**Kick-off: long-stroke pneumatic parallel gripper**

Our robot-cell customers unload machined housings, and the grippers they can buy open too little. We need a two-finger parallel gripper driven by air, complete with fingers. Plan for 400 a year and a works cost below €1,100.

**The work**
- Parts are 105 to 230 mm wide and up to 4.2 kg. They are oily (friction 0.1) and must be held at 6 bar with a safety factor of two. Finished faces must not be marked.
- Stroke is 80 mm a jaw, to clear fixture clamps. Opening or closing takes half a second at most.
- A part may stand 90 mm above the fingertips.
- A free part is centred within 0.5 mm. A part clamped off centre must not damage the gripper, even at 8 bar.
- Each jaw's mounting face bears 2,200 N pulling away from the gripper, along the fingers.
- Two million cycles without relubrication. Plant fitters change the seals without resetting the jaws.

**Limits**
- 380 mm along the stroke, 115 mm across and 250 mm high, with fingers and plugs, at any opening.
- 7 kg with fingers.
- 5 to 80 °C, IP41.

**Interfaces**
- The robot's adapter plate has M8 clearance holes on one line, 50 and 100 mm either side of centre, with seats for 12 mm centring sleeves at the inner pair. Some plates have M6 threads at the outer pair instead, and are bolted from the gripper's side.
- Filtered air at 2 to 8 bar comes from the arm's 5/2 valve through two hoses with M5 fittings. The cell's own holding valve keeps the grip if air fails.
- The controller wants "open" and "shut" as 24 V PNP signals on three-pole M8 plugs.

Processes and suppliers are open.

The designer's answer:

**What the part asks of each jaw**

Two pads at friction 0.1 must hold twice 4.2 kg, so each presses with 2 × 4.2 × 9.81 / (2 × 0.1) = 412 N. I allow 13% for seals and guides, an estimate to be tested. At 0.6 MPa a piston for one jaw then needs 412 / (0.87 × 0.6) = 789 mm², or 31.7 mm diameter. A 32 mm bore gives 483 N, about 420 N of it at the jaw. The next usual size down, 25 mm, gives 295 N before friction.

The worst case is the clamped part off centre at 8 bar. One finger meets it, the other meets nothing, and coupled jaws put both pistons' force on that finger: 2 × 560 = 1,120 N. I size the load path for that.

**Two pistons side by side**

One piston driving both jaws would need about 45 mm of bore, and half its force would always pass through the coupling. Two pistons leave the coupling only the difference between the sides. End to end, two cylinders of this length make 600 mm against 380 allowed. Stacked, they add at least 34 mm to a 219 mm gripper and break the 250 mm limit. So they lie side by side, 44 mm apart.

Each piston is rodless: sealed at both ends, with its force taken out at the waist through a window in the bore. It is 206 mm long; with 80 mm of stroke and 7 mm of spigot and buffer at each end, that makes the 300 mm housing. The seals stop 5.8 mm short of the window. The guide bands stop 0.1 mm short, and a fully pressed buffer lets a band's edge run 0.9 mm over the window's end. That is still open: housing and pistons must grow by 2 mm, or a wear test must clear the bands.

Seals pushed past the window or the pinion's well would be cut. The piston is therefore a bar with a separate head on each end, and each head enters and leaves by its own end of the bore.

**Getting the force from bore to jaw**

The jaws start side by side in the middle and travel outward, so a jaw's middle runs from 0 to 80 mm. A window following it would reach about 91 mm, but the seal on that side comes in to 57 mm. I crank the drive. A steel tang on the piston moves 40 mm either side of centre, and a driver bar carries its force 40 mm along to a post on the jaw.

The tang's nose fits the bar with 0.03 mm of play along the stroke, 0.4 mm of float each way across it, and freedom in height. Bore and rail need not be shimmed to each other. In the worst case the post's foot takes 1,120 N × 21.6 mm = 24 N m. Its four M3 screws, at 3.5 kN each over a 15.5 mm foot, keep it closed up to 14,000 × 15.5 / 6 = 36 N m.

One pinion between two facing racks couples the jaws. It has module 1 and 18 teeth, just above the undercut limit. With one jaw blocked it carries 643 N × 9 mm = 5.8 N m, and its axle takes twice the tooth force, so the axle is held at both ends. Ground teeth would cut the 0.08 mm of backlash, but the cost aim rules them out: (2 × 0.08 + 2 × 0.03) / 2 moves a part 0.11 mm of the 0.5 allowed, before bush play and the parts' tolerances.

**Guiding a long finger**

The pad sits 165 mm below the driver's bar. The worst load makes 185 N m, or 2.2 kN on each of two carriages 82.5 mm apart. In a plain slide the two reactions together are four times the grip, and friction of 0.1 could eat 40% of it. I buy a 12 mm profiled rail for each jaw, with preloaded roller carriages that are sealed and lubricated for life.

The rail's M3 screws can't have good threads in the housing, because the bore begins 6.7 mm above the rail's seat. They go into a steel nut bar in a closed channel, which leaves 1.8 mm to the bore.

**Fingers inside 7 kg**

The base jaws are aluminium. L-shaped steel plates, 11 mm thick, bring both fingers to the gripper's middle plane. If the whole finger moment of 147 N m crossed the plate's 35 × 11 mm section, it would see about 210 MPa; C45 yields at about 340 MPa, so the full section takes that, and bends a third as much as aluminium. Through two jaw screws' counterbores it would be about 360 MPa, so the plates must be quenched and tempered, to yield at about 490 MPa, unless a load test shows that base jaw and gusset take enough of the moment.

A finger is about 115 cm³. In steel the pair would add 1.2 kg to an estimated 6.1 kg and miss the limit, so fingers are 6061-T6. A gusset stiffens each root, and a polyamide pad protects the part.

**Making 400 a year**

The housing is an extrusion. It brings the switch slots, nut-bar channels and two 3 mm air passages, which would be long drilling or impossible milling in solid bar. That serves the cost aim more than any other choice. The bores are then machined, honed, hard anodised and polished. Most other pieces are milled or turned from bar, since volumes of 400 to 1,600 don't repay casting or forging dies. Both jaws use the same set, turned half round. Tang and driver come from pre-hardened 42CrMo4, with no heat treatment after milling.

**Air, switches and dirt**

Both M5 ports sit in the left end face, 28 mm apart. Cross drillings in the caps and the two passages feed the far chambers. A jaw with its finger is about 1.9 kg, and at 250 mm/s it carries 0.06 J, so I use polyurethane rings standing 1 mm proud as buffers. The pistons' force adds to that, so the rings' life is to be tested.

Two magnetic switches lie in the rear slots and read a magnet in the piston. Their leads stay on the housing, so no cable flexes. A liner sprung into the driver's recess narrows the window to a slot of 90 × 6 mm, and a steel strip travelling with the driver shuts it.

**Assembly and service**

The axle and nut bars go in first, then the pistons without heads, their tangs through the windows, then heads and caps. Both pistons are pushed onto their shut-side buffers, and the pinion is turned until it drops into both racks. That sets the timing. Liners, rails, drivers, carriages, jaws and fingers follow. For new seals only the caps and head screws come off; an M10 thread in each head draws it out, and the timing stays.

**Check against the brief**

- Part width: met, pads 94 to 254 mm apart. Stroke: met, 80 mm.
- Payload: to be tested; the 420 N against 412 rests on my friction allowance.
- Half a second: to be tested; 250 mm/s would give 0.32 s.
- Headroom: met, 101.7 mm below the gusset at the pad's face.
- Centring: to be tested; I expect about 0.15 mm with bush play.
- Off-centre clamping and 2,200 N a jaw: to be tested. The guide maker must confirm 2.2 kN a carriage, and another 0.45 kN across it, because the pad stands 33.5 mm to the side of the tang.
- Unmarked faces, two million cycles, IP41, running at 2 bar, and 5 to 80 °C with seals and switches: to be tested.
- Seal change: met.
- Size: met, 342 mm fully open, 102 mm over the plugs and badge, 222 mm with the mounting sleeves.
- Mass: met on the estimate of 6.1 kg, to be weighed.
- Robot plate, air ports and signals: met, with M8 threads at 50 and 100 mm, 12 mm sleeves at the inner pair, M5 ports, and 24 V PNP switches on three-pole M8 plugs. The outer holes also take M6 from below, beside the shut jaws.
- Cost: not costed; quotes must be set against the €1,100 before release. The extrusion, shared jaw parts and unground teeth serve it.

Some weak spots remain. A side load shifts a gripped part by the play in teeth and tangs. The tang's flank in the aluminium piston is only about 1.5 × 4.4 mm. At friction 0.15 its two screws hold 2 × 3,500 × 0.15 = 1,050 N of the 1,120, and the flank takes the rest. Even the whole load would press it with about 170 MPa, and 6061-T6 yields at no less than about 240 MPa. There is no brake, so the grip depends on the cell's valve.

design.py (build123d, millimetres) builds the pieces and their assembly, and ends with product, the parts list, where each made piece names the folder of its shop programs. Its other words: bodies: what moves as one, the first standing still; joins: how the copies of a body hold; joints: a tree, each at 0 in the pose drawn; stops: copies that meet at the end of a range; couples: gears, screws, belts and cables; cables: drawn only; order: each copy with the way it comes from, and how far; show: about six seconds of the product at work; stands: false if it is held, hung or bolted down; mounted: what a wall, door or bench holds; carries: the load of its use; yearly: how many are made in a year; spec: the ratings, loads, sizes and flows of such a product; drives: what moves each axis; tools: tool points with their payload; tolerances: datums, sizes and fits that matter, by piece. Part 1 of 2:

FILE: design.py
"""Long-stroke pneumatic parallel gripper: bore 32, 80 mm of stroke a jaw, on two profiled rails.

The pieces of a jaw are drawn for the front one, with x from the jaw's middle and y from its rail.
The rear jaw is the same set, turned half round.
"""

import math

from build123d import *


# Motion
STROKE = 80
OPENED = 6.5  # each jaw, from shut
TRACK = 22  # middle of the housing to each bore and rail

# Threads: pitch, clearance hole, head, key, counterbore
PITCH = {2: 0.4, 3: 0.5, 4: 0.7, 5: 0.8, 8: 1.25, 10: 1.5}
CORE = {2: 1.6, 3: 2.5, 4: 3.3, 5: 4.2, 8: 6.8, 10: 8.5}
CLEAR = {2: 2.4, 3: 3.4, 4: 4.5, 5: 5.5}
HEAD = {3: 5.5, 4: 7, 5: 8.5}
KEY = {2: 1.3, 3: 2.5, 4: 3, 5: 4}
COUNTERBORE = {3: 6, 4: 8, 5: 9.5}
FLAT_HEAD = 2.24  # ISO 10642, in diameters
POINT, JIG_POINT = 140, 118  # angles of the carbide drills' and the twist drills' points
LEAD = 0.3  # lead-in of seats and pins
REAM_STOCK = 0.2  # the drill is so much under a reamed hole

# Housing, z from its underside
BODY_L, BODY_W, BODY_H = 300, 89, 40.7
BEVEL_Y, BEVEL_Z, TOP_BEVEL = 4, 4.5, 0.8
BORE, BORE_Z = 32, 22.7  # H8
MOUTH_L, MOUTH_ANGLE = 2, 20  # the seals' lead-in
MOUTH_D = BORE + 2 * MOUTH_L * math.tan(math.radians(MOUTH_ANGLE))
CHANNEL_W, CHANNEL_H, CHANNEL_Z, CHANNEL_R = 6.8, 3.4, 1.5, 0.4  # closed channels over the rails, for their nut bars
SLOT_ZS, SLOT_D, SLOT_MOUTH, SLOT_IN = (21.2, 26.6), 3.8, 2.3, 2.7  # 3.8 mm C-slots for magnetic switches
SHOULDER_W, SHOULDER_H = 2, 1.2  # the rails' reference edges
RECESS_L, RECESS_W, RECESS_Y, RECESS_DEEP, RECESS_R = 268, 12, 34, 5.3, 3.2
WINDOW_L, WINDOW_W, WINDOW_TOP, WINDOW_R = 103, 7.5, 18, 3.2
PASSAGE_D = 3
OPEN_PASSAGE, SHUT_PASSAGE = (14, 4.5), (-7.3, 35.6)  # y, z
INNER_MOUNTS, OUTER_MOUNTS, MOUNT_DEEP, MOUNT_DRILL = (-50, 50), (-100, 100), 16, 19  # M8 from above
MOUNT_BORE, MOUNT_BORE_DEEP = 11, 7  # the outer pair also takes M6 from below, beside the shut jaws
MOUNT_SLEEVE, SLEEVE_IN = 12, 2.5
CAP_SCREWS = [(y, z) for y in (-40, 0, 40) for z in (4.7, 36.7)]
CAP_TAP, CAP_DRILL = 11.5, 14

# End caps
CAP_T, CAP_BEVEL = 10.5, 1.5
CAP_LIFT = 0.3  # keeps the underside clear of the rails
NOTCH_DEEP, NOTCH_R = 4.5, 4
RELIEF_H, RELIEF_DEEP, RELIEF_R = 10.4, 5, 2.2  # lets the switches into their slots
RELIEF_Z = sum(SLOT_ZS) / 2
PRY_W, PRY_H, PRY_R = 7, 2, 1.6
GAUGE_Z, GAUGE_SPOT, GAUGE_SPOT_DEEP, GAUGE_TAP = 24.5, 8.4, 0.8, 6.5  # plugged M5 gauge ports
SPIGOT_D, SPIGOT_L, SPIGOT_LEAD = 31.9, 6, 0.5
GLAND_D, GLAND_W, GLAND_AT = 29.6, 2, 2.5  # groove for O-ring 29 x 1.5
RING_SEAT, RING_SEAT_DEEP, FEED_D = 5.7, 0.8, 3.5  # for O-ring 3.5 x 1
BUFFER_D, BUFFER_BORE, BUFFER_T, BUFFER_IN, DOVETAIL = 16, 10, 3, 2, 82  # an undercut seat holds the buffer in
BUFFER_MOUTH = BUFFER_D - 2 * BUFFER_IN / math.tan(math.radians(DOVETAIL))
DUCT_X, OVERRUN = 4.5, 0.5  # plane of the cross drillings, and how far each runs past the one it meets
PORT_Y, PORT_TAP, PORT_DRILL = 14, 6.5, 7.8  # main ports M5 to ISO 16030 in the left cap's open face, and hose-free ports M5 above them
LOW_DUCT_Z, FEED_Z, DROP_Y, DROP_FEED_Y = 13.7, 30, -8.8, -10.3
DUCT_TAP = 1.5  # thread in a duct's mouth, in diameters

# Piston: a bar that carries the rack, and a head on each end that goes in and comes out by its own end of the bore
HEAD_D, HEAD_L, HEAD_LEAD, HEAD_SINK, PULLER_TAP = 31.6, 13.5, 0.8, 8, 5.5
PISTON_END = (BODY_L - STROKE) / 2 - (SPIGOT_L + BUFFER_T - BUFFER_IN)  # middle to a head's face
PISTON_D, PISTON_L, PISTON_LEAD = 31, 2 * (PISTON_END - HEAD_L), 0.5
PILOT_D, PILOT_L, PILOT_PLAY, PILOT_DEEP, HEAD_TAP, HEAD_DRILL = 12, 4, 0.03, 4.5, 15.7, 17.5
HEAD_RING_SEAT = 14.6  # for O-ring 12 x 1
SEAL_ROOT, SEAL_GROOVE, SEAL_AT = 24, 3.5, 2.2
BAND_ROOT, BAND_GROOVE, BAND_AT = 29, 4.2, 7.2
FLAT_Y, FLAT_L = 11, 144  # room for the pinion
SEAT_L, SEAT_PLAY, SEAT_R = 137, 0.1, 4.2
SHELF_Z, SHELF_Y, SHELF_R, SHELF_TAP, SHELF_DRILL = -6, -4, 3.2, 9, 10.5
MAGNET_D, MAGNET_T, MAGNET_X, MAGNET_SEAT, MAGNET_DEEP = 5, 3, -30, 5.1, 3.5

# Rack and pinion
MODULE, TEETH, PRESSURE, BACKLASH = 1, 18, 20, 0.08
TOOTH_LEAD = 0.8  # the teeth's ends are chamfered, to slide into mesh
PITCH_R = MODULE * TEETH / 2
RACK_L, RACK_W, RACK_T, RACK_GAPS = 128, 10, 8, 31
RACK_BACK = TRACK - PITCH_R + MODULE - RACK_T
RACK_PIN_X, RACK_SCREW_X, RACK_SINK, RACK_TAP, RACK_DRILL = 52.5, 59, 3.3, 8.3, 10
PIN_D, PIN_L, PIN_REAM, PIN_DRILL, RACK_REAM, RACK_PIN_DRILL = 4, 10, 6, 7, 4.5, 5.5  # one dowel, so that the piston can grow with heat
PINION_W, PINION_BORE = 11, 8
BUSH_L, BUSH_FLANGE, BUSH_FLANGE_T = 4, 12, 1  # ISO 3547
AXLE_D, AXLE_PLAY, AXLE_PRESS, AXLE_L, AXLE_IN, AXLE_LEAD = 6, 0.02, 0.03, 30, 8, 0.7
END_FLOAT = 0.3  # of the pinion, between the well's floor and the cover's pilot
WELL_D, KNOCK_OUT, AXLE_REAM = 21, 3.3, 7.5
WELL_DEEP = BORE_Z + PINION_W / 2 + BUSH_FLANGE_T
LID_L, LID_W, LID_T, LID_SUNK, LID_PLAY, LID_SCREW_X, LID_TAP, LID_DRILL = 42, 22, 2.8, 0.2, 0.1, 15.5, 8.4, 10
LID_BOSS_D, LID_LEAD, LID_REAM, LID_DRILL_DEEP = 20.94, 0.5, 9.5, 10.5
LID_BOSS_L = BORE_Z - PINION_W / 2 - BUSH_FLANGE_T - END_FLOAT - LID_T - LID_SUNK

# The tang is screwed to the piston and the driver to the jaw. The tang's nose stands in a slot of the driver's bar:
# it is tight along the stroke, floats 0.4 each way across it, and is free in height.
CRANK = STROKE / 2  # from the post back to the tang
TANG_L, TANG_W, TANG_H, TANG_R, TANG_Y, TANG_SCREW_X = 20, 6.5, 8, 2.5, -11.5, 6.8  # its corners clear the window's ends with a buffer pressed flat
NOSE_L, NOSE_W, NOSE_H, NOSE_R, NOSE_ROOT, NOSE_LEAD = 7, 5, 8.2, 1, 0.5, 0.5
DRIVE_PLAY = 0.03  # along the stroke: tang in piston, nose in bar, foot in jaw
DRIVE_BAND = 0.012  # each flank of these three fits, plus or minus
NOSE_SLOT_W, NOSE_SLOT_R = 6, 1.1
BAR_L, BAR_W, BAR_T, BAR_R, BAR_Z = 107, 10.8, 4, 3.5, 0.2
BAR_Y = TRACK - RECESS_Y
POST_L, POST_R, POST_IN = 15.5, 2.5, 1.5
FOOT_W, FOOT_H = 16.2, 6  # the post's foot reaches in under the rail
FOOT_Y = BAR_Y + (FOOT_W - BAR_W) / 2
POST_SCREWS, POST_TAP, POST_DRILL = [(x, y) for x in (-3.5, 3.5) for y in (-14.4, -4.2)], 7, 8.5

# Dust cover: a channel, sprung into the recess, narrows the window to a slot; a strip rides on the driver and shuts that slot
LINER_L, LINER_H, LINER_T, LINER_R, LINER_SLOT_L = 261, 5.1, 0.3, 1.2, 90
STRIP_L, STRIP_W, STRIP_T, STRIP_PLAY = 184, 10, 0.5, 0.2

# Rails and carriages
RAIL_L, RAIL_W, RAIL_H, RAIL_PITCH, RAIL_SCREWS, RAIL_SINK = 321, 12, 11.5, 24.5, 13, 3.9
RAIL_FLANK = [(6, 0), (6, 3.3), (5, 4), (5, 4.8), (6, 5.5), (6, 6.3), (4.8, 7), (4.8, 7.6), (6, 8.8), (6, 10), (4.5, RAIL_H)]  # half width, depth
NUT_BAR_L, NUT_BAR_W, NUT_BAR_T = 299.4, 6, 3  # steel threads for the rail's screws
GUIDE_H = 17.5  # rail's seat to carriage's face
CARRIAGE_L, CARRIAGE_W, CARRIAGE_H, CARRIAGE_X, GUIDE_PLAY = 42, 32, 15.8, 41.25, 0.05
RETURN_T, OILER_T, WIPER_T, WIPER_W, WIPER_BITE = 4, 6, 2, 27, 0.3
CARRIAGE_SCREWS = [(x, y) for x in (-14, 14) for y in (-13, 0, 13)]
COVER_L, COVER_W, COVER_H, COVER_WALL, COVER_END, COVER_R = 58.5, 36, 17.1, 2, 2, 3.2
COVER_GAP_W, COVER_GAP_Z, COVER_SCREW_Z = 17, 5, 4
COVER_PLAY = 0.1  # across the carriage, and above the base jaw

# Base jaw and intermediate jaw
JAW_L, JAW_W, JAW_T, JAW_SINK, POST_SINK, POST_CHAMFER = 141, 37, 8, 4.3, 3.3, 1.4
JAW_HOLES = [((k - 1.5) * 24.5, y) for k in range(4) for y in (-8.25, 8.25)]
JAW_SLEEVE, JAW_SLEEVE_L, JAW_SLEEVE_IN, JAW_SLEEVES = 7, 4, 2.1, [JAW_HOLES[0], JAW_HOLES[-1]]
PLATE_T, PLATE_W, PLATE_TAIL, PLATE_R, PLATE_SINK = 11, 35, -42, 6, 6.2
STEP, REBATE = 0.5, 2  # the leg passes under the other base jaw

# Finger, gusset and pad, z from the fingertip
FINGER_L, FINGER_T, FINGER_W, FINGER_X = 142, 32, 35, 75
SHANK_W, COVE_R, TIP_H, TIP_BEVEL, NECK_Z = 19, 10, 32, 20, 124.5
FINGER_SCREWS, FINGER_SINK, FINGER_TAP, FINGER_DRILL = [(x, y) for x in (-9.5, 9.5) for y in (-10, 10)], 5.5, 12.5, 15
FINGER_SLEEVE, FINGER_SLEEVES = 8, [FINGER_SCREWS[0], FINGER_SCREWS[-1]]
GUSSET_L, GUSSET_T, GUSSET_Z, GUSSET_NOSE, GUSSET_SINK = 72, 8.5, 88.3, 9, 4.2
GUSSET_SCREWS, GUSSET_TAP, GUSSET_DRILL = [(x, z) for x in (-10.5, 10.5) for z in (96.5, 121)], 9, 11
TIE_X, TIE_SINK, TIE_TAP, TIE_DRILL = -45, 4.5, 11, 13  # screw from the intermediate jaw into the gusset's nose
TIE_Y = -(FINGER_W + GUSSET_T) / 2
PAD_T, PAD_BEVEL_X, PAD_BEVEL_Z, PAD_SCREW_Y, PAD_SINK, PAD_TAP, PAD_DRILL = 12, 8, 6, 10, 6, 7.5, 9.5

# Badge, switches and their plugs
BADGE_L, BADGE_H, BADGE_T, BADGE_X, BADGE_Z = 35.5, 11.5, 0.3, 4.5, 12
SWITCH_D, SWITCH_L, SWITCH_SCREW_X, SWITCH_LIFT = 3.6, 22, 7, 0.12  # its screw lifts it against the slot's lips
PLUG_D, PLUG_L, PLUG_X, PLUG_OFF, PLUG_ZS, PLUG_CLIP_TAP, PLUG_CLIP_DRILL = 9, 30, -70, 7.5, (13, 34), 6, 7  # M8 to IEC 61076-2-104

# Heights and places in the product
JAW_Z = FINGER_L + PLATE_T
CARRIAGE_Z = JAW_Z + JAW_T
BODY_Z = CARRIAGE_Z + GUIDE_H
AXIS_Z = BODY_Z + BORE_Z
PISTON_X = OPENED - CRANK
RAIL_XS = [(k - (RAIL_SCREWS - 1) / 2) * RAIL_PITCH for k in range(RAIL_SCREWS)]
JAW_SCREWS = [(side * CARRIAGE_X + x, y) for side in (-1, 1) for x, y in CARRIAGE_SCREWS]
POST_H = GUIDE_H + BAR_Z + POST_IN

UP, DOWN, FRONT, REAR, LEFT, RIGHT = (0, 0, 1), (0, 0, -1), (0, -1, 0), (0, 1, 0), (-1, 0, 0), (1, 0, 0)
BELOW, ABOVE = (Align.CENTER, Align.CENTER, Align.MAX), (Align.CENTER, Align.CENTER, Align.MIN)


def facing(out, point):
    """A place on a face that looks that way."""
    return Plane(point, z_dir=out).location


def on_face(out, *points):
    return Locations(*[facing(out, point) for point in points])


def bore(d, deep, lead=0):
    """A flat-bottomed hole at each place, with its lead-in."""
    Cylinder(d / 2, deep, align=BELOW, mode=Mode.SUBTRACT)
    if lead:
        Cone(d / 2, d / 2 + lead, lead, align=BELOW, mode=Mode.SUBTRACT)


def drilled(d, deep, point=POINT):
    """A hole that ends in the drill's point."""
    bore(d, deep)
    with Locations((0, 0, -deep)):
        Cone(0, d / 2, d / 2 / math.tan(math.radians(point / 2)), align=BELOW, mode=Mode.SUBTRACT)


def tapped(m, deep, core_deep, point=POINT):
    bore(m, deep)
    drilled(CORE[m], core_deep, point)


def counterbored(m, sink, through):
    bore(COUNTERBORE[m], sink)
    bore(CLEAR[m], through)


def countersunk(m, through):
    sink = (FLAT_HEAD * m - CLEAR[m]) / 2
    bore(CLEAR[m], through, lead=sink)


def body_outline(lift=0):
    """The outline that housing and caps share, in y and z."""
    y = BODY_W / 2
    half = [(y - BEVEL_Y * (1 - lift / BEVEL_Z), lift), (y, BEVEL_Z), (y, BODY_H - TOP_BEVEL), (y - TOP_BEVEL, BODY_H)]
    with BuildSketch() as outline:
        Polygon(*half, *[(-a, b) for a, b in reversed(half)], align=None)
    return outline.sketch


def housing_section():
    with BuildSketch() as section:
        add(body_outline())
        for side in (-1, 1):
            with Locations((side * (TRACK - (RAIL_W + SHOULDER_W) / 2), -SHOULDER_H / 2)):
                Rectangle(SHOULDER_W, SHOULDER_H)
            with Locations((side * TRACK, BORE_Z)):
                Circle(BORE / 2, mode=Mode.SUBTRACT)
            with Locations((side * TRACK, CHANNEL_Z + CHANNEL_H / 2)):
                RectangleRounded(CHANNEL_W, CHANNEL_H, CHANNEL_R, mode=Mode.SUBTRACT)
            with Locations(*[(side * (BODY_W / 2 - SLOT_IN), z) for z in SLOT_ZS]):
                Circle(SLOT_D / 2, mode=Mode.SUBTRACT)
            with Locations(*[(side * BODY_W / 2, z) for z in SLOT_ZS]):
                Rectangle(2 * SLOT_IN, SLOT_MOUTH, mode=Mode.SUBTRACT)
        with Locations(OPEN_PASSAGE, SHUT_PASSAGE):
            Circle(PASSAGE_D / 2, mode=Mode.SUBTRACT)
    return section.sketch


def make_housing():
    with BuildPart() as housing:
        with BuildSketch(Plane.YZ):
            add(housing_section())
        extrude(amount=BODY_L / 2, both=True)
        for side in (-1, 1):
            with on_face((side, 0, 0), *[(side * BODY_L / 2, y, BORE_Z) for y in (-TRACK, TRACK)]):
                Cone(BORE / 2, MOUTH_D / 2, MOUTH_L, align=BELOW, mode=Mode.SUBTRACT)
            with on_face((side, 0, 0), *[(side * BODY_L / 2, y, z) for y, z in CAP_SCREWS]):
                tapped(4, CAP_TAP, CAP_DRILL)
        # Underside: the drivers' recesses and windows, and the holes of the rails' screws
        with BuildSketch():
            with Locations((0, -RECESS_Y), (0, RECESS_Y)):
                RectangleRounded(RECESS_L, RECESS_W, RECESS_R)
        extrude(amount=RECESS_DEEP, mode=Mode.SUBTRACT)
        with BuildSketch():
            with Locations((0, TANG_Y - TRACK), (0, TRACK - TANG_Y)):
                RectangleRounded(WINDOW_L, WINDOW_W, WINDOW_R)
        extrude(amount=WINDOW_TOP, mode=Mode.SUBTRACT)
        with on_face(DOWN, *[(x, y, 0) for x in RAIL_XS for y in (-TRACK, TRACK)]):
            bore(CLEAR[3], CHANNEL_Z + CHANNEL_H / 2)
        # The pinion's well
        with BuildSketch():
            SlotOverall(LID_L, LID_W)
        extrude(amount=LID_T + LID_SUNK, mode=Mode.SUBTRACT)
        with on_face(DOWN, (0, 0, LID_T + LID_SUNK)):
            bore(WELL_D, WELL_DEEP - LID_T - LID_SUNK)
        with on_face(DOWN, (0, 0, WELL_DEEP)):
            bore(AXLE_D, AXLE_REAM, lead=LEAD)
            bore(AXLE_D - REAM_STOCK, AXLE_IN)
            bore(KNOCK_OUT, BODY_H)
        with on_face(DOWN, *[(x, 0, LID_T + LID_SUNK) for x in (-LID_SCREW_X, LID_SCREW_X)]):
            tapped(3, LID_TAP, LID_DRILL)
        # The robot's side
        with on_face(UP, *[(x, 0, BODY_H) for x in OUTER_MOUNTS]):
            tapped(8, MOUNT_DEEP, BODY_H)
        with on_face(UP, *[(x, 0, BODY_H) for x in INNER_MOUNTS]):
            tapped(8, MOUNT_DEEP, MOUNT_DRILL)
            bore(MOUNT_SLEEVE, SLEEVE_IN, lead=LEAD)
        with on_face(DOWN, *[(x, 0, 0) for x in OUTER_MOUNTS]):
            bore(MOUNT_BORE, MOUNT_BORE_DEEP)
        with on_face(REAR, *[(PLUG_X, BODY_W / 2, z) for z in PLUG_ZS]):  # for the plugs' clips
            tapped(3, PLUG_CLIP_TAP, PLUG_CLIP_DRILL, JIG_POINT)
    return housing.part


def make_nut_bar():
    with BuildPart() as bar:
        Box(NUT_BAR_L, NUT_BAR_W, NUT_BAR_T, align=ABOVE)
        with on_face(DOWN, *[(x, 0, 0) for x in RAIL_XS]):
            bore(3, NUT_BAR_T)
    return bar.part


def cap_outline():
    with BuildSketch() as outline:
        add(body_outline(CAP_LIFT))
        with Locations((-BODY_W / 2, RELIEF_Z), (BODY_W / 2, RELIEF_Z)):
            RectangleRounded(2 * RELIEF_DEEP, RELIEF_H, RELIEF_R, mode=Mode.SUBTRACT)
    return outline.sketch


def cap_notches():
    """The rooms of the screws' heads, open to the nearest edges, and two notches to pry the cap off."""
    reach = 6 * NOTCH_R
    with BuildSketch() as notches:
        for y, z in CAP_SCREWS:
            wide = reach if y else 2 * NOTCH_R + 0.2
            with Locations((y + math.copysign(wide / 2 - NOTCH_R, y) * bool(y), z + math.copysign(reach / 2 - NOTCH_R, z - BORE_Z))):
                RectangleRounded(wide, reach, NOTCH_R)
        with Locations((-TRACK, PRY_H - NOTCH_R), (TRACK, PRY_H - NOTCH_R)):
            RectangleRounded(PRY_W, 2 * NOTCH_R, PRY_R)
    return notches.sketch


def cap_blank(way):
    """A cap before its air drillings. Its inner face is at x = 0; way is 1 for the right end and -1 for the left."""
    inward = (-way, 0, 0)
    with BuildPart() as cap:
        with BuildSketch(Plane.YZ):
            add(cap_outline())
        extrude(amount=way * CAP_T)
        with BuildSketch():
            for side in (-1, 1):
                y = side * BODY_W / 2
                Polygon(*[(way * CAP_T, y), (way * (CAP_T - CAP_BEVEL), y), (way * CAP_T, y - side * CAP_BEVEL)][:: way * side], align=None)
        extrude(amount=BODY_H, mode=Mode.SUBTRACT)
        with BuildSketch(Plane.YZ.offset(way * CAP_T)):
            add(cap_notches())
        extrude(amount=-way * NOTCH_DEEP, mode=Mode.SUBTRACT)
        with on_face(inward, *[(0, y, z) for y, z in CAP_SCREWS]):
            bore(CLEAR[4], CAP_T)
        for y in (-TRACK, TRACK):  # the spigots
            r, root = SPIGOT_D / 2, GLAND_D / 2
            steps = [(0, 0), (0, r), (GLAND_AT, r), (GLAND_AT, root), (GLAND_AT + GLAND_W, root), (GLAND_AT + GLAND_W, r), (SPIGOT_L - SPIGOT_LEAD, r), (SPIGOT_L, r - SPIGOT_LEAD), (SPIGOT_L, 0)]
            with BuildSketch(Plane.XY.offset(BORE_Z)):
                Polygon(*[(-way * a, y + b) for a, b in steps], align=None)
            revolve(axis=Axis((0, y, BORE_Z), RIGHT))
        with on_face(inward, *[(-way * SPIGOT_L, y, BORE_Z) for y in (-TRACK, TRACK)]):
            bore(BUFFER_MOUTH, BUFFER_IN, lead=LEAD)
            Cone(BUFFER_D / 2, BUFFER_MOUTH / 2, BUFFER_IN, align=BELOW, mode=Mode.SUBTRACT)
        with on_face(inward, (0, *OPEN_PASSAGE), (0, *SHUT_PASSAGE)):
            bore(RING_SEAT, RING_SEAT_DEEP)
            drilled(FEED_D, DUCT_X + 2 * OVERRUN)
    return cap.part


# The caps' cross drillings: the face, y and z of the mouth, the mouth's thread, and the depth of its core drill
PORT_CAP_DUCTS = [
    (UP, -PORT_Y, BODY_H, 5, BODY_H - LOW_DUCT_Z),  # hose-free port A
    (UP, PORT_Y, BODY_H, 5, BODY_H - RELIEF_Z),  # hose-free port B
    (DOWN, OPEN_PASSAGE[0], CAP_LIFT, 3, LOW_DUCT_Z - CAP_LIFT),
    (UP, SHUT_PASSAGE[0], BODY_H, 4, BODY_H - RELIEF_Z),
    (REAR, BODY_W / 2, LOW_DUCT_Z, 5, BODY_W / 2 + PORT_Y - 2 * OVERRUN),
    (REAR, BODY_W / 2 - RELIEF_DEEP, RELIEF_Z, 5, BODY_W / 2 - RELIEF_DEEP - SHUT_PASSAGE[0]),
]
PORT_CAP_FEEDS = [(-PORT_Y, FEED_Z), (PORT_Y, FEED_Z)]
MAIN_PORTS = [(-CAP_T, y, RELIEF_Z) for y in (-PORT_Y, PORT_Y)]  # A opens, B shuts
END_CAP_DUCTS = [
    (UP, OPEN_PASSAGE[0], BODY_H, 4, BODY_H - OPEN_PASSAGE[1]),
    (UP, DROP_Y, BODY_H, 4, BODY_H - RELIEF_Z),
]
END_CAP_FEEDS = [(DROP_FEED_Y, GAUGE_Z), (OPEN_PASSAGE[0], FEED_Z)]


def air_drillings(way, ducts, feeds):
    for out, y, z, m, deep in ducts:
        with on_face(out, (way * DUCT_X, y, z)):
            tapped(m, DUCT_TAP * m, deep + OVERRUN, JIG_POINT)
    with on_face((-way, 0, 0), *[(-way * SPIGOT_L, y, z) for y, z in feeds]):
        drilled(FEED_D, SPIGOT_L + DUCT_X + 2 * OVERRUN)


def make_port_cap():
    with BuildPart() as cap:
        add(cap_blank(-1))
        air_drillings(-1, PORT_CAP_DUCTS, PORT_CAP_FEEDS)
        with on_face(LEFT, *MAIN_PORTS):
            tapped(5, PORT_TAP, PORT_DRILL, JIG_POINT)
    return cap.part


def make_end_cap():
    with BuildPart() as cap:
        add(cap_blank(1))
        air_drillings(1, END_CAP_DUCTS, END_CAP_FEEDS)
        with on_face(RIGHT, *[(CAP_T, y, GAUGE_Z) for y in (-TRACK, TRACK)]):
            bore(GAUGE_SPOT, GAUGE_SPOT_DEEP)
            bore(5, GAUGE_TAP)
            bore(CORE[5], CAP_T + SPIGOT_L)
    return cap.part


def make_piston():
    r = PISTON_D / 2
    with BuildPart() as piston:
        Cylinder(r, PISTON_L, rotation=(0, 90, 0))
        chamfer(piston.edges().filter_by(GeomType.CIRCLE), PISTON_LEAD)
        # Each end: the seats of a head's O-ring and pilot, and its screw's thread
        for end in (-1, 1):
            with on_face((end, 0, 0), (end * PISTON_L / 2, 0, 0)):
                bore(HEAD_RING_SEAT, RING_SEAT_DEEP)
                tapped(4, HEAD_TAP, HEAD_DRILL)
                with Locations((0, 0, -RING_SEAT_DEEP)):
                    bore(PILOT_D, PILOT_DEEP - RING_SEAT_DEEP, lead=LEAD)
        # Inner side: the flat that passes the pinion, and the rack's seat
        with BuildSketch(Plane.XZ.offset(-FLAT_Y)):
            Rectangle(FLAT_L, BORE)
        extrude(amount=-r, mode=Mode.SUBTRACT)
        with BuildSketch(Plane.XZ.offset(-RACK_BACK)):
            RectangleRounded(SEAT_L, RACK_W + SEAT_PLAY, SEAT_R)
        extrude(amount=-r, mode=Mode.SUBTRACT)
        with on_face(REAR, (RACK_PIN_X, RACK_BACK, 0)):
            bore(PIN_D, PIN_REAM, lead=LEAD)
            drilled(PIN_D - REAM_STOCK, PIN_DRILL)
        with on_face(REAR, *[(x, RACK_BACK, 0) for x in (-RACK_SCREW_X, RACK_SCREW_X)]):
            tapped(3, RACK_TAP, RACK_DRILL)
        # Outer side: the tang's notch, and the magnet's pocket
        with BuildSketch(Plane.XY.offset(SHELF_Z)):
            with Locations((0, SHELF_Y - r)):
                RectangleRounded(TANG_L + DRIVE_PLAY, 2 * r, SHELF_R)
        extrude(amount=-r, mode=Mode.SUBTRACT)
        with on_face(DOWN, *[(x, TANG_Y, SHELF_Z) for x in (-TANG_SCREW_X, TANG_SCREW_X)]):
            tapped(3, SHELF_TAP, SHELF_DRILL)
        with on_face(FRONT, (MAGNET_X, -r, 0)):
            bore(MAGNET_SEAT, MAGNET_DEEP)
    return piston.part


def make_piston_head():  # its face at z = 0
    r, pilot, end = HEAD_D / 2, (PILOT_D - PILOT_PLAY) / 2, HEAD_L + PILOT_L
    outline = [(0, 0), (r - HEAD_LEAD, 0), (r, HEAD_LEAD)]
    for at, wide, root in ((SEAL_AT, SEAL_GROOVE, SEAL_ROOT), (BAND_AT, BAND_GROOVE, BAND_ROOT)):
        outline += [(r, at), (root / 2, at), (root / 2, at + wide), (r, at + wide)]
    outline += [(r, HEAD_L - HEAD_LEAD), (r - HEAD_LEAD, HEAD_L), (pilot, HEAD_L), (pilot, end - HEAD_LEAD), (pilot - HEAD_LEAD, end), (0, end)]
    with BuildPart() as head:
        with BuildSketch(Plane.XZ):
            Polygon(*[(x, -deep) for x, deep in outline], align=None)
        revolve(axis=Axis.Z)
        with on_face(UP, (0, 0, 0)):  # the screw's counterbore is tapped M10, to draw the head for a new seal
            bore(10, PULLER_TAP)
            bore(CORE[10], HEAD_SINK)
            bore(CLEAR[4], end)
    return head.part


def make_tang():  # the face that lies on the piston's shelf is at z = 0
    with BuildPart() as tang:
        with BuildSketch():
            RectangleRounded(TANG_L, TANG_W, TANG_R)
        extrude(amount=-TANG_H)
        with BuildSketch(Plane.XY.offset(-TANG_H)):
            RectangleRounded(NOSE_L, NOSE_W, NOSE_R)
        extrude(amount=-NOSE_H)
        fillet(tang.faces().filter_by(Plane.XY).sort_by(Axis.Z)[1].inner_wires().edges(), NOSE_ROOT)
        chamfer(tang.edges().group_by(Axis.Z)[0], NOSE_LEAD)
        chamfer(tang.edges().group_by(Axis.Z)[-1], LEAD)
        with on_face(UP, *[(x, 0, 0) for x in (-TANG_SCREW_X, TANG_SCREW_X)]):
            bore(CLEAR[3], TANG_H)
    return tang.part


def make_rack():  # its back at y = 0
    slope, line = math.tan(math.radians(PRESSURE)), RACK_T - MODULE
    half = math.pi * MODULE / 4
    gap = [(half - 1.25 * MODULE * slope, line - 1.25 * MODULE), (half + MODULE * slope, RACK_T)]
    with BuildPart() as rack:
        with BuildSketch():
            Rectangle(RACK_L, RACK_T, align=(Align.CENTER, Align.MIN))
        extrude(amount=RACK_W / 2, both=True)
        chamfer(rack.edges().group_by(Axis.Y)[-1], TOOTH_LEAD)
        with BuildSketch():
            with GridLocations(math.pi * MODULE, 0, RACK_GAPS, 1):
                Polygon(*gap, *[(-x, y) for x, y in reversed(gap)], align=None)
        extrude(amount=RACK_W / 2, both=True, mode=Mode.SUBTRACT)
        with on_face(FRONT, (RACK_PIN_X, 0, 0)):  # blind, so that the dowel can't creep out into the bore
            bore(PIN_D, RACK_REAM, lead=LEAD)
            drilled(PIN_D - REAM_STOCK, RACK_PIN_DRILL)
        with on_face(REAR, *[(x, RACK_T, 0) for x in (-RACK_SCREW_X, RACK_SCREW_X)]):
            counterbored(3, RACK_SINK, RACK_T)
    return rack.part


def make_pinion():
    angle = math.radians(PRESSURE)
    base, tip, root = PITCH_R * math.cos(angle), PITCH_R + MODULE, PITCH_R - 1.25 * MODULE
    involute = lambda a: math.tan(a) - a
    half = lambda r: (math.pi * MODULE / 2 - BACKLASH) / (2 * PITCH_R) + involute(angle) - involute(math.acos(min(base / r, 1)))
    at = lambda r, side: (r * math.cos(half(r)), side * r * math.sin(half(r)))
    radii = [base + (tip - base) * (k / 6) ** 1.5 for k in range(7)]
    with BuildPart() as pinion:
        with BuildSketch():
            with BuildLine():
                for side in (-1, 1):
                    Line(at(root - 1, side), at(base, side))
                    Spline(*[at(r, side) for r in radii])
                ThreePointArc(at(tip, -1), (tip, 0), at(tip, 1))
                Line(at(root - 1, -1), at(root - 1, 1))
            tooth = make_face(mode=Mode.PRIVATE)
            Circle(root)
            with PolarLocations(0, TEETH):
                add(tooth)
        extrude(amount=PINION_W)
        with BuildSketch(Plane.XZ):
            for z, inward in ((0, 1), (PINION_W, -1)):
                Polygon(*[(tip - TOOTH_LEAD, z), (tip + 1, z), (tip + 1, z + inward * (TOOTH_LEAD + 1))][::inward], align=None)
        revolve(axis=Axis.Z, mode=Mode.SUBTRACT)
        with Locations(facing(UP, (0, 0, PINION_W)), facing(DOWN, (0, 0, 0))):
            bore(PINION_BORE, PINION_W, lead=LEAD)
    return pinion.part


def make_axle():  # its pressed end at z = 0
    r, seat = (AXLE_D - AXLE_PLAY) / 2, (AXLE_D + AXLE_PRESS) / 2
    with BuildPart() as axle:
        with BuildSketch(Plane.XZ):
            Polygon((0, 0), (seat - AXLE_LEAD, 0), (seat, -AXLE_LEAD), (seat, -AXLE_IN), (r, -AXLE_IN), (r, AXLE_LEAD - AXLE_L), (r - AXLE_LEAD, -AXLE_L), (0, -AXLE_L), align=None)
        revolve(axis=Axis.Z)
    return axle.part


def make_pinion_cover():
    with BuildPart() as lid:
        with BuildSketch():
            SlotOverall(LID_L - 2 * LID_PLAY, LID_W - 2 * LID_PLAY)
        extrude(amount=LID_T)
        with Locations((0, 0, LID_T)):
            Cylinder(LID_BOSS_D / 2, LID_BOSS_L, align=ABOVE)
        chamfer(lid.edges().group_by(Axis.Z)[-1], LID_LEAD)
        with on_face(UP, (0, 0, LID_T + LID_BOSS_L)):
            bore(AXLE_D, LID_REAM, lead=LEAD)
            drilled(AXLE_D - REAM_STOCK, LID_DRILL_DEEP)
        with on_face(DOWN, *[(x, 0, 0) for x in (-LID_SCREW_X, LID_SCREW_X)]):
            countersunk(3, LID_T)
    return lid.part


def make_driver():
    """The post stands at x = 0 and the bar's underside at z = 0."""
    with BuildPart() as driver:
        with BuildSketch():
            with Locations((-CRANK, BAR_Y)):
                RectangleRounded(BAR_L, BAR_W, BAR_R)
            with Locations((-CRANK, TANG_Y)):  # for the tang's nose
                RectangleRounded(NOSE_L + DRIVE_PLAY, NOSE_SLOT_W, NOSE_SLOT_R, mode=Mode.SUBTRACT)
        extrude(amount=BAR_T)
        with BuildSketch():
            with Locations((0, FOOT_Y)):
                RectangleRounded(POST_L, FOOT_W, POST_R)
        extrude(amount=-POST_H)
        with Locations((0, BAR_Y + BAR_W / 2, 0)):  # room for the rail
            Box(2 * POST_L, FOOT_W, POST_H - FOOT_H, align=(Align.CENTER, Align.MIN, Align.MAX), mode=Mode.SUBTRACT)
        with on_face(DOWN, *[(x, y, -POST_H) for x, y in POST_SCREWS]):
            tapped(3, POST_TAP, POST_DRILL)
    return driver.part


def make_dust_strip():  # the tang at x = 0
    with BuildPart() as strip:
        with BuildSketch():
            with Locations((0, BAR_Y)):
                RectangleRounded(STRIP_L, STRIP_W, BAR_R)
            with Locations((0, TANG_Y)):
                RectangleRounded(NOSE_L + 2 * STRIP_PLAY, NOSE_SLOT_W, NOSE_R, mode=Mode.SUBTRACT)
        extrude(amount=STRIP_T)
    return strip.part


def make_slot_liner():
    """Its web lies on the recess's floor, at z = 0."""
    with BuildPart() as liner:
        with BuildSketch(Plane.YZ):
            with Locations((0, -LINER_H)):
                RectangleRounded(RECESS_W, 2 * LINER_H, LINER_R + LINER_T)
                offset(amount=-LINER_T, mode=Mode.SUBTRACT)
                Rectangle(2 * RECESS_W, 2 * LINER_H, align=(Align.CENTER, Align.MAX), mode=Mode.SUBTRACT)
        extrude(amount=LINER_L / 2, both=True)
        with BuildSketch():
            with Locations((0, TANG_Y - BAR_Y)):
                RectangleRounded(LINER_SLOT_L, NOSE_SLOT_W, NOSE_R)
        extrude(amount=-LINER_T, mode=Mode.SUBTRACT)
    return liner.part


def make_carriage_cover():
    """Closed toward +x, with a gap for the rail."""
    with BuildPart() as cover:
        with BuildSketch():
            Rectangle(COVER_L, COVER_W)
            with Locations((-COVER_END - COVER_L / 2, 0)):
                RectangleRounded(2 * COVER_L, CARRIAGE_W + COVER_PLAY, COVER_R, mode=Mode.SUBTRACT)
        extrude(amount=COVER_H)
        with Locations((COVER_L / 2, 0, COVER_GAP_Z)):
            Box(COVER_L / 2, COVER_GAP_W, COVER_H, align=ABOVE, mode=Mode.SUBTRACT)
        for side in (-1, 1):
            with on_face((0, side, 0), (0, side * COVER_W / 2, COVER_SCREW_Z - COVER_PLAY)):
                countersunk(2, COVER_WALL)
    return cover.part


def make_base_jaw():
    with BuildPart() as jaw:
        Box(JAW_L, JAW_W, JAW_T, align=ABOVE)
        with BuildSketch(Plane.XY.offset(JAW_T)):  # the foot's notch, open to the front; its back wall sets the driver across
            with Locations((0, FOOT_Y + FOOT_W / 2)):
                RectangleRounded(POST_L + DRIVE_PLAY, JAW_W, POST_R, align=(Align.CENTER, Align.MAX))
        extrude(amount=-POST_IN, mode=Mode.SUBTRACT)
        with on_face(DOWN, *[(x, y, 0) for x, y in JAW_SCREWS]):
            counterbored(4, JAW_SINK, JAW_T)
        with on_face(DOWN, *[(x, y, 0) for x, y in POST_SCREWS]):
            counterbored(3, POST_SINK, JAW_T)
        with on_face(DOWN, *[(x, y, 0) for x, y in POST_SCREWS if y < BAR_Y]):  # the outer pair's mouths nick the front edge
            bore(COUNTERBORE[3], POST_SINK, lead=POST_CHAMFER)
        with on_face(DOWN, *[(x, y, 0) for x, y in JAW_HOLES]):
            bore(4, JAW_T)
        with on_face(DOWN, *[(x, y, 0) for x, y in JAW_SLEEVES]):
            bore(JAW_SLEEVE, JAW_SLEEVE_IN, lead=LEAD)
    return jaw.part


def plate_outline():
    inner, outer, leg = FINGER_X - FINGER_T / 2, FINGER_X + FINGER_T / 2, TRACK + FINGER_W / 2
    with BuildSketch() as outline:
        Polygon((PLATE_TAIL, -PLATE_W / 2), (outer, -PLATE_W / 2), (outer, leg), (inner, leg), (inner, PLATE_W / 2), (PLATE_TAIL, PLATE_W / 2), align=None)
        fillet(outline.vertices().sort_by_distance((inner, PLATE_W / 2, 0))[0], PLATE_R)
    return outline.sketch


def make_intermediate_jaw():
    """Brings the finger to the gripper's middle plane."""
    with BuildPart() as plate:
        extrude(plate_outline(), amount=PLATE_T)
        with BuildSketch(Plane.XY.offset(PLATE_T)):
            add(plate_outline())
            with Locations((0, REBATE / 2)):
                Rectangle(2 * JAW_L, PLATE_W - REBATE, mode=Mode.SUBTRACT)
        extrude(amount=-STEP, mode=Mode.SUBTRACT)
        with on_face(DOWN, *[(x, y, 0) for x, y in JAW_HOLES]):
            counterbored(4, PLATE_SINK, PLATE_T)
        with on_face(UP, *[(x, y, PLATE_T) for x, y in JAW_SLEEVES]):
            bore(JAW_SLEEVE, JAW_SLEEVE_IN, lead=LEAD)
        with on_face(UP, *[(FINGER_X + x, TRACK + y, PLATE_T) for x, y in FINGER_SCREWS]):
            counterbored(5, FINGER_SINK + STEP, PLATE_T)
        with on_face(DOWN, *[(FINGER_X + x, TRACK + y, 0) for x, y in FINGER_SLEEVES]):
            bore(FINGER_SLEEVE, JAW_SLEEVE_IN, lead=LEAD)
        with on_face(UP, (FINGER_X + TIE_X, TRACK + TIE_Y, PLATE_T)):
            counterbored(4, TIE_SINK, PLATE_T)
    return plate.part


def finger_outline():
    """In y and z: a scallop with two coves in each side leaves the shank."""
    deep = (FINGER_W - SHANK_W) / 2
    spare = COVE_R - math.sqrt(COVE_R**2 - (COVE_R - deep) ** 2)
    with BuildSketch() as outline:
        Rectangle(FINGER_W, FINGER_L, align=(Align.CENTER, Align.MIN))
        for side, top in ((-1, GUSSET_Z), (1, NECK_Z)):
            with Locations((side * (SHANK_W + FINGER_W) / 2, (top + TIP_H) / 2)):
                RectangleRounded(FINGER_W, top - TIP_H + 2 * spare, COVE_R, mode=Mode.SUBTRACT)
    return outline.sketch


def make_finger():
    with BuildPart() as finger:
        with BuildSketch(Plane.YZ):
            add(finger_outline())
        extrude(amount=FINGER_T / 2, both=True)
        chamfer(finger.edges().filter_by(Axis.Y).group_by(Axis.Z)[0].sort_by(Axis.X)[-1], TIP_BEVEL)
        with on_face(FRONT, *[(x, -FINGER_W / 2, z) for x, z in GUSSET_SCREWS]):
            tapped(4, GUSSET_TAP, GUSSET_DRILL)
        with on_face(LEFT, *[(-FINGER_T / 2, y, TIP_H / 2) for y in (-PAD_SCREW_Y, PAD_SCREW_Y)]):
            tapped(3, PAD_TAP, PAD_DRILL)
        with on_face(UP, *[(x, y, FINGER_L) for x, y in FINGER_SCREWS]):
            tapped(5, FINGER_TAP, FINGER_DRILL)
        with on_face(UP, *[(x, y, FINGER_L) for x, y in FINGER_SLEEVES]):
            bore(FINGER_SLEEVE, JAW_SLEEVE_IN, lead=LEAD)
    return finger.part


def make_gusset():
    """In the finger's x and z; the face that lies on the finger is at y = 0."""
    outer, nose = FINGER_T / 2, FINGER_T / 2 - GUSSET_L
    with BuildPart() as gusset:
        with BuildSketch(Plane.XZ):
            Polygon((outer, GUSSET_Z), (outer, FINGER_L), (nose, FINGER_L), (nose, FINGER_L - GUSSET_NOSE), (-outer, GUSSET_Z), align=None)
        extrude(amount=GUSSET_T)
        with on_face(FRONT, *[(x, -GUSSET_T, z) for x, z in GUSSET_SCREWS]):
            counterbored(4, GUSSET_SINK, GUSSET_T)
        with on_face(UP, (TIE_X, -GUSSET_T / 2, FINGER_L)):
            tapped(4, TIE_TAP, TIE_DRILL, JIG_POINT)
    return gusset.part


def make_pad():
    """Its back at x = 0, the gripping face toward -x."""
    with BuildPart() as pad:
        with BuildSketch(Plane.XZ):
            back = PAD_BEVEL_X - PAD_T
            Polygon((0, 0), (0, TIP_H), (back, TIP_H), (-PAD_T, TIP_H - PAD_BEVEL_Z), (-PAD_T, PAD_BEVEL_Z), (back, 0), align=None)
        extrude(amount=FINGER_W / 2, both=True)
        with on_face(LEFT, *[(-PAD_T, y, TIP_H / 2) for y in (-PAD_SCREW_Y, PAD_SCREW_Y)]):
            counterbored(3, PAD_SINK, PAD_T)
    return pad.part


def make_badge():
    with BuildPart() as badge:
        with BuildSketch():
            SlotOverall(BADGE_L, BADGE_H)
        extrude(amount=BADGE_T)
    return badge.part


# Bought parts


def hex_socket(key, deep, z):
    with BuildSketch(Plane.XY.offset(z)) as socket:
        RegularPolygon(key / 2, 6, major_radius=False)
    extrude(socket.sketch, amount=-deep, mode=Mode.SUBTRACT)


def make_cap_screw(m, length):  # ISO 4762
    with BuildPart() as screw:
        Cylinder(HEAD[m] / 2, m, align=ABOVE)
        Cylinder(m / 2, length, align=BELOW)
        chamfer(screw.edges().group_by(Axis.Z)[-1] + screw.edges().group_by(Axis.Z)[0], m / 10)
        hex_socket(KEY[m], 0.55 * m, m)
    return screw.part


def make_flat_screw(m, length):  # ISO 10642
    with BuildPart() as screw:
        Cone(m / 2, FLAT_HEAD * m / 2, (FLAT_HEAD - 1) * m / 2, align=BELOW)
        Cylinder(m / 2, length, align=BELOW)
        hex_socket(0.65 * m, 0.44 * m, 0)
    return screw.part


def make_set_screw(m, length):  # ISO 4026
    with BuildPart() as screw:
        Cylinder(m / 2, length, align=BELOW)
        chamfer(screw.edges().group_by(Axis.Z)[0], m / 10)
        hex_socket(m / 2, 0.39 * length, 0)
    return screw.part


def make_blanking_plug():
    with BuildPart() as plug:
        Cylinder(4, 1.3, align=ABOVE)
        Cylinder(2.5, 4, align=BELOW)
        hex_socket(2.5, 2.5, 1.3)
    return plug.part


def make_ring(outer, inner, length, lead=0):
    with BuildPart() as ring:
        Cylinder(outer / 2, length, align=ABOVE)
        if lead:
            chamfer(ring.edges().filter_by(GeomType.CIRCLE), lead)
        if inner:
            Cylinder(inner / 2, length, align=ABOVE, mode=Mode.SUBTRACT)
    return ring.part


def make_o_ring(inner, cord):
    with BuildPart() as ring:
        Torus((inner + cord) / 2, cord / 2)
    return ring.part


def make_piston_seal():  # double-acting, with a crowned lip; drawn before the bore squeezes it by 12%
    with BuildPart() as seal:
        with BuildSketch(Plane.XZ):
            with Locations((SEAL_ROOT / 2, 0)):
                RectangleRounded(2, 3.25, 0.5, align=(Align.MIN, Align.CENTER))
                RectangleRounded(4.55, 2, 0.9, align=(Align.MIN, Align.CENTER))
        revolve(axis=Axis.Z)
    return seal.part


def make_guide_band():
    with BuildPart() as band:
        Cylinder((BORE - 0.06) / 2, BAND_GROOVE - 0.2)
        Cylinder(BAND_ROOT / 2, BAND_GROOVE, mode=Mode.SUBTRACT)
        Box(BORE, 1, BAND_GROOVE, align=(Align.MIN, Align.CENTER, Align.CENTER), mode=Mode.SUBTRACT)
    return band.part


def make_bush():
    with BuildPart() as bush:
        Cylinder(BUSH_FLANGE / 2, BUSH_FLANGE_T, align=ABOVE)
        Cylinder((PINION_BORE + AXLE_PRESS) / 2, BUSH_L - BUSH_FLANGE_T, align=BELOW)
        chamfer(bush.edges().group_by(Axis.Z)[0], LEAD)
        with on_face(UP, (0, 0, BUSH_FLANGE_T)):
            bore(AXLE_D, BUSH_L)
    return bush.part


def rail_section(play=0):
    """In y and z, hanging from z = 0."""
    half = [(y + play, -z - play * (z == RAIL_H)) for y, z in RAIL_FLANK]
    with BuildSketch() as section:
        Polygon(*reversed(half), *[(-y, z) for y, z in half], align=None)
    return section.sketch


def make_rail():
    with BuildPart() as rail:
        with BuildSketch(Plane.YZ):
            add(rail_section())
        extrude(amount=RAIL_L / 2, both=True)
        with on_face(DOWN, *[(x, 0, -RAIL_H) for x in RAIL_XS]):
            counterbored(3, RAIL_SINK, RAIL_H)
    return rail.part


def carriage_slice(length, width, play):
    """A length of carriage, with the face that bears on the base jaw at z = 0."""
    with BuildPart() as block:
        with BuildSketch(Plane.YZ):
            Rectangle(width, CARRIAGE_H, align=(Align.CENTER, Align.MIN))
            with Locations((0, GUIDE_H)):
                add(rail_section(play), mode=Mode.SUBTRACT)
        extrude(amount=length / 2, both=True)
    return block.part


CARRIAGE_THREADS = [(x, y, 7 if y else 5.4) for x, y in CARRIAGE_SCREWS]
COVER_THREAD = 5


def make_carriage():
    with BuildPart() as carriage:
        add(carriage_slice(CARRIAGE_L, CARRIAGE_W, GUIDE_PLAY))
        for x, y, deep in CARRIAGE_THREADS:
            with on_face(DOWN, (x, y, 0)):
                bore(4, deep)
        for side in (-1, 1):
            with on_face((0, side, 0), (0, side * CARRIAGE_W / 2, COVER_SCREW_Z)):
                bore(2, COVER_THREAD)
    return carriage.part


def make_end_block(length):
    """A return cap, or the oil reservoir behind it."""
    return carriage_slice(length, CARRIAGE_W - 0.4, 0.2)


def make_wiper():  # drawn before the rail presses its lip back
    with BuildPart() as wiper:
        add(carriage_slice(WIPER_T, WIPER_W, -WIPER_BITE))
        with on_face(RIGHT, *[(WIPER_T / 2, y, CARRIAGE_H / 2) for y in (-10, 10)], (WIPER_T / 2, 0, 3)):
            bore(3.5, WIPER_T / 2)
    return wiper.part


def make_switch():  # along x, its clamping screw along y
    with BuildPart() as switch:
        Cylinder(SWITCH_D / 2, SWITCH_L, rotation=(0, 90, 0))
        chamfer(switch.edges().filter_by(GeomType.CIRCLE), LEAD)
        with on_face(REAR, (SWITCH_SCREW_X, SWITCH_D / 2, 0)):
            bore(2, SWITCH_D)
    return switch.part


def make_sensor_plug():  # M8, three poles; its lead leaves toward +z
    with BuildPart() as plug:
        with BuildSketch(Plane.XZ):
            r, end = PLUG_D / 2, PLUG_L / 2
            Polygon((0, 6 - end), (2.8, 6 - end), (2.8, -end), (4, -end), (4, 4 - end), (5, 4 - end), (5, 10 - end), (r, 10 - end), (r, end - 8), (2.2, end), (0, end), align=None)
        revolve(axis=Axis.Z)
        with Locations((0, 0, 6 - end)), Locations((0, 1.7), (1.7, -0.5), (-1.7, -0.5)):
            Cylinder(0.5, 5, align=BELOW)
    return plug.part


def make_plug_clip():  # its foot at z = 0, the plug along x
    with BuildPart() as clip:
        with BuildSketch(Plane.YZ):
            Rectangle(PLUG_D + 2.4, PLUG_OFF + 3.5, align=(Align.CENTER, Align.MIN))
            with Locations((0, PLUG_OFF)):
                Circle(PLUG_D / 2, mode=Mode.SUBTRACT)
                Polygon((4.1, 0), (4.1, 2.3), (4.9, 3.5), (-4.9, 3.5), (-4.1, 2.3), (-4.1, 0), align=None, mode=Mode.SUBTRACT)
        extrude(amount=4.5, both=True)
        with on_face(UP, (0, 0, PLUG_OFF)):
            bore(FLAT_HEAD * 3, PLUG_D / 2)
        with on_face(UP, (0, 0, PLUG_OFF - PLUG_D / 2)):
            countersunk(3, PLUG_OFF)
    return clip.part

# Places
FRAME = Pos(0, 0, BODY_Z)
SIDES = [Rot(0, 0, 0), Rot(0, 0, 180)]  # front, rear
RAILS = [side * Pos(0, -TRACK, BODY_Z) for side in SIDES]
PISTONS = [side * Pos(PISTON_X, -TRACK, AXIS_Z) for side in SIDES]
HEADS = [piston * facing((end, 0, 0), (end * PISTON_END, 0, 0)) for piston in PISTONS for end in (-1, 1)]
JAWS = [side * Pos(OPENED, -TRACK, 0) for side in SIDES]
FINGERS = [jaw * Pos(FINGER_X, TRACK, 0) for jaw in JAWS]
CARRIAGES = [jaw * end * Pos(CARRIAGE_X, 0, CARRIAGE_Z) for jaw in JAWS for end in SIDES]
CAPS = [(way, FRAME * Pos(way * BODY_L / 2, 0, 0)) for way in (-1, 1)]
PINION = Pos(0, 0, AXIS_Z) * Rot(0, 0, 90 + math.degrees(PISTON_X / PITCH_R))
AXLE_Z = BODY_Z + WELL_DEEP + AXLE_IN
DUCTS = [(cap * facing(out, (way * DUCT_X, y, z)), m) for (way, cap), ducts in zip(CAPS, (PORT_CAP_DUCTS, END_CAP_DUCTS)) for out, y, z, m, _ in ducts]
SWITCH_XS = [CRANK - MAGNET_X, CRANK - MAGNET_X - STROKE]  # beside the rear magnet when shut and when open
SLOT_Y = BODY_W / 2 - SLOT_IN
SWITCH_Y = SLOT_Y + SWITCH_LIFT
ALONG_X = Rot(0, 90, 0)

if __name__ == "__main__":
    piston, head, tang, rack, driver = make_piston(), make_piston_head(), make_tang(), make_rack(), make_driver()
    nut_bar, strip, cover = make_nut_bar(), make_dust_strip(), make_carriage_cover()
    liner, base_jaw, plate, finger, gusset, pad = make_slot_liner(), make_base_jaw(), make_intermediate_jaw(), make_finger(), make_gusset(), make_pad()
    rail, carriage, return_cap, oiler, wiper = make_rail(), make_carriage(), make_end_block(RETURN_T), make_end_block(OILER_T), make_wiper()
    m3x8, m3x12, m3x16, m4x8, m4x12, m4x16, m4x20, m5x16 = (make_cap_screw(*size) for size in ((3, 8), (3, 12), (3, 16), (4, 8), (4, 12), (4, 16), (4, 20), (5, 16)))
    flat_m2x6, flat_m3x8, flat_m3x10 = (make_flat_screw(*size) for size in ((2, 6), (3, 8), (3, 10)))
    duct_plugs = {m: make_set_screw(m, m) for m in (3, 4, 5)}
    switch_screw, bush = make_set_screw(2, 3), make_bush()
    seal, band, buffer = make_piston_seal(), make_guide_band(), make_ring(BUFFER_D, BUFFER_BORE, BUFFER_T, LEAD)
    spigot_ring, passage_ring, head_ring = make_o_ring(29, 1.5), make_o_ring(FEED_D, 1), make_o_ring(PILOT_D, 1)
    dowel, magnet, switch = make_ring(PIN_D, 0, PIN_L, LEAD), make_ring(MAGNET_D, 0, MAGNET_T), make_switch()
    jaw_sleeve, finger_sleeve = (make_ring(d, CLEAR[m], JAW_SLEEVE_L, LEAD) for d, m in ((JAW_SLEEVE, 4), (FINGER_SLEEVE, 5)))
    mount_sleeve = make_ring(MOUNT_SLEEVE, 8.4, 2 * SLEEVE_IN, LEAD)
    blanking_plug, sensor_plug, plug_clip = make_blanking_plug(), make_sensor_plug(), make_plug_clip()

    assembly = Compound(children=[
        FRAME * make_housing(),  # Housing-1
        CAPS[0][1] * make_port_cap(),  # Port cap-1
        CAPS[1][1] * make_end_cap(),  # End cap-1
        *[cap * facing((way, 0, 0), (way * (CAP_T - NOTCH_DEEP), y, z)) * m4x16 for way, cap in CAPS for y, z in CAP_SCREWS],  # Cap screw
        *[cap * Pos(-way * (GLAND_AT + GLAND_W / 2), y, BORE_Z) * ALONG_X * spigot_ring for way, cap in CAPS for y in (-TRACK, TRACK)],  # Spigot ring
        *[cap * Pos(way * RING_SEAT_DEEP / 2, y, z) * ALONG_X * passage_ring for way, cap in CAPS for y, z in (OPEN_PASSAGE, SHUT_PASSAGE)],  # Passage ring
        *[cap * facing((-way, 0, 0), (way * (BUFFER_IN - SPIGOT_L), y, BORE_Z)) * buffer for way, cap in CAPS for y in (-TRACK, TRACK)],  # Buffer
        *[place * duct_plugs[m] for place, m in DUCTS if m == 4],  # Duct plug
        *[place * duct_plugs[m] for place, m in DUCTS if m == 5],  # Port plug
        *[place * duct_plugs[m] for place, m in DUCTS if m == 3],  # Riser plug
        *[CAPS[1][1] * facing(RIGHT, (CAP_T - GAUGE_SPOT_DEEP, y, GAUGE_Z)) * blanking_plug for y in (-TRACK, TRACK)],  # Blanking plug
        *[FRAME * Pos(x, 0, BODY_H - SLEEVE_IN) * mount_sleeve for x in INNER_MOUNTS],  # Mounting sleeve
        FRAME * Pos(BADGE_X, -BODY_W / 2, BADGE_Z) * Rot(90, 0, 0) * make_badge(),  # Badge-1
        *[FRAME * side * Pos(0, -RECESS_Y, RECESS_DEEP) * liner for side in SIDES],  # Slot liner
        *[place * piston for place in PISTONS],  # Piston
        *[place * head for place in HEADS],  # Piston head
        *[place * Pos(0, 0, -SEAL_AT - SEAL_GROOVE / 2) * seal for place in HEADS],  # Piston seal
        *[place * Pos(0, 0, -BAND_AT - BAND_GROOVE / 2) * band for place in HEADS],  # Guide band
        *[place * Pos(0, 0, -HEAD_L - RING_SEAT_DEEP / 2) * head_ring for place in HEADS],  # Head ring
        *[place * Pos(0, 0, -HEAD_SINK) * m4x20 for place in HEADS],  # Head screw
        *[place * facing(FRONT, (MAGNET_X, MAGNET_DEEP - PISTON_D / 2, 0)) * magnet for place in PISTONS],  # Magnet
        *[place * Pos(0, RACK_BACK, 0) * rack for place in PISTONS],  # Rack
        *[place * facing(REAR, (RACK_PIN_X, RACK_BACK - PIN_REAM, 0)) * dowel for place in PISTONS],  # Rack dowel
        *[place * facing(REAR, (end * RACK_SCREW_X, RACK_BACK + RACK_T - RACK_SINK, 0)) * m3x12 for place in PISTONS for end in (-1, 1)],  # Rack screw
        PINION * Pos(0, 0, -PINION_W / 2) * make_pinion(),  # Pinion-1
        *[PINION * facing((0, 0, side), (0, 0, side * PINION_W / 2)) * bush for side in (1, -1)],  # Bush
        Pos(0, 0, AXLE_Z) * make_axle(),  # Axle-1
        FRAME * Pos(0, 0, LID_SUNK) * make_pinion_cover(),  # Pinion cover-1
        *[FRAME * facing(DOWN, (x, 0, LID_SUNK)) * flat_m3x10 for x in (-LID_SCREW_X, LID_SCREW_X)],  # Pinion cover screw
        *[jaw * Pos(0, 0, BODY_Z + BAR_Z) * driver for jaw in JAWS],  # Driver
        *[jaw * Pos(-CRANK, 0, BODY_Z + BAR_Z + BAR_T) * strip for jaw in JAWS],  # Dust strip
        *[place * Pos(0, TANG_Y, SHELF_Z) * tang for place in PISTONS],  # Tang
        *[place * facing(DOWN, (end * TANG_SCREW_X, TANG_Y, SHELF_Z - TANG_H)) * m3x16 for place in PISTONS for end in (-1, 1)],  # Tang screw
        *[place * Pos(0, 0, CHANNEL_Z) * nut_bar for place in RAILS],  # Nut bar
        *[place * rail for place in RAILS],  # Rail
        *[place * facing(DOWN, (x, 0, RAIL_SINK - RAIL_H)) * m3x12 for place in RAILS for x in RAIL_XS],  # Rail screw
        *[place * carriage for place in CARRIAGES],  # Carriage
        *[place * end * Pos((CARRIAGE_L + RETURN_T) / 2, 0, 0) * return_cap for place in CARRIAGES for end in SIDES],  # Return cap
        *[place * Pos(-(CARRIAGE_L + OILER_T) / 2 - RETURN_T, 0, 0) * oiler for place in CARRIAGES],  # Oil reservoir
        *[place * end * Pos((CARRIAGE_L + WIPER_T) / 2 + RETURN_T + behind, 0, 0) * wiper for place in CARRIAGES for end, behind in zip(SIDES, (0, OILER_T))],  # Wiper
        *[place * Pos(0, 0, COVER_PLAY) * cover for place in CARRIAGES],  # Carriage cover
        *[place * side * facing(FRONT, (0, -COVER_W / 2, COVER_SCREW_Z)) * flat_m2x6 for place in CARRIAGES for side in SIDES],  # Cover screw
        *[jaw * Pos(0, 0, JAW_Z) * base_jaw for jaw in JAWS],  # Base jaw
        *[jaw * facing(DOWN, (x, y, JAW_Z + JAW_SINK)) * m4x8 for jaw in JAWS for x, y in JAW_SCREWS],  # Carriage screw
        *[jaw * facing(DOWN, (x, y, JAW_Z + POST_SINK)) * m3x8 for jaw in JAWS for x, y in POST_SCREWS],  # Post screw
        *[jaw * Pos(0, 0, FINGER_L) * plate for jaw in JAWS],  # Intermediate jaw
        *[jaw * Pos(x, y, JAW_Z - JAW_SLEEVE_IN) * jaw_sleeve for jaw in JAWS for x, y in JAW_SLEEVES],  # Jaw sleeve
        *[jaw * facing(DOWN, (x, y, FINGER_L + PLATE_SINK)) * m4x12 for jaw in JAWS for x, y in JAW_HOLES],  # Jaw screw
        *[place * finger for place in FINGERS],  # Finger
        *[place * Pos(x, y, FINGER_L - JAW_SLEEVE_IN) * finger_sleeve for place in FINGERS for x, y in FINGER_SLEEVES],  # Finger sleeve
        *[place * Pos(x, y, JAW_Z - STEP - FINGER_SINK) * m5x16 for place in FINGERS for x, y in FINGER_SCREWS],  # Finger screw
        *[place * Pos(0, -FINGER_W / 2, 0) * gusset for place in FINGERS],  # Gusset
        *[place * facing(FRONT, (x, GUSSET_SINK - GUSSET_T - FINGER_W / 2, z)) * m4x12 for place in FINGERS for x, z in GUSSET_SCREWS],  # Gusset screw
        *[place * Pos(TIE_X, TIE_Y, JAW_Z - TIE_SINK) * m4x16 for place in FINGERS],  # Nose screw
        *[place * Pos(-FINGER_T / 2, 0, 0) * pad for place in FINGERS],  # Pad
        *[place * facing(LEFT, (PAD_SINK - PAD_T - FINGER_T / 2, y, TIP_H / 2)) * m3x12 for place in FINGERS for y in (-PAD_SCREW_Y, PAD_SCREW_Y)],  # Pad screw
        *[FRAME * Pos(x, SWITCH_Y, z) * switch for x, z in zip(SWITCH_XS, SLOT_ZS)],  # Magnetic switch
        *[FRAME * facing(REAR, (x + SWITCH_SCREW_X, SLOT_Y + 1.25, z)) * switch_screw for x, z in zip(SWITCH_XS, SLOT_ZS)],  # Switch screw
        *[FRAME * Pos(PLUG_X, BODY_W / 2, z) * Rot(-90, 0, 0) * plug_clip for z in PLUG_ZS],  # Plug clip
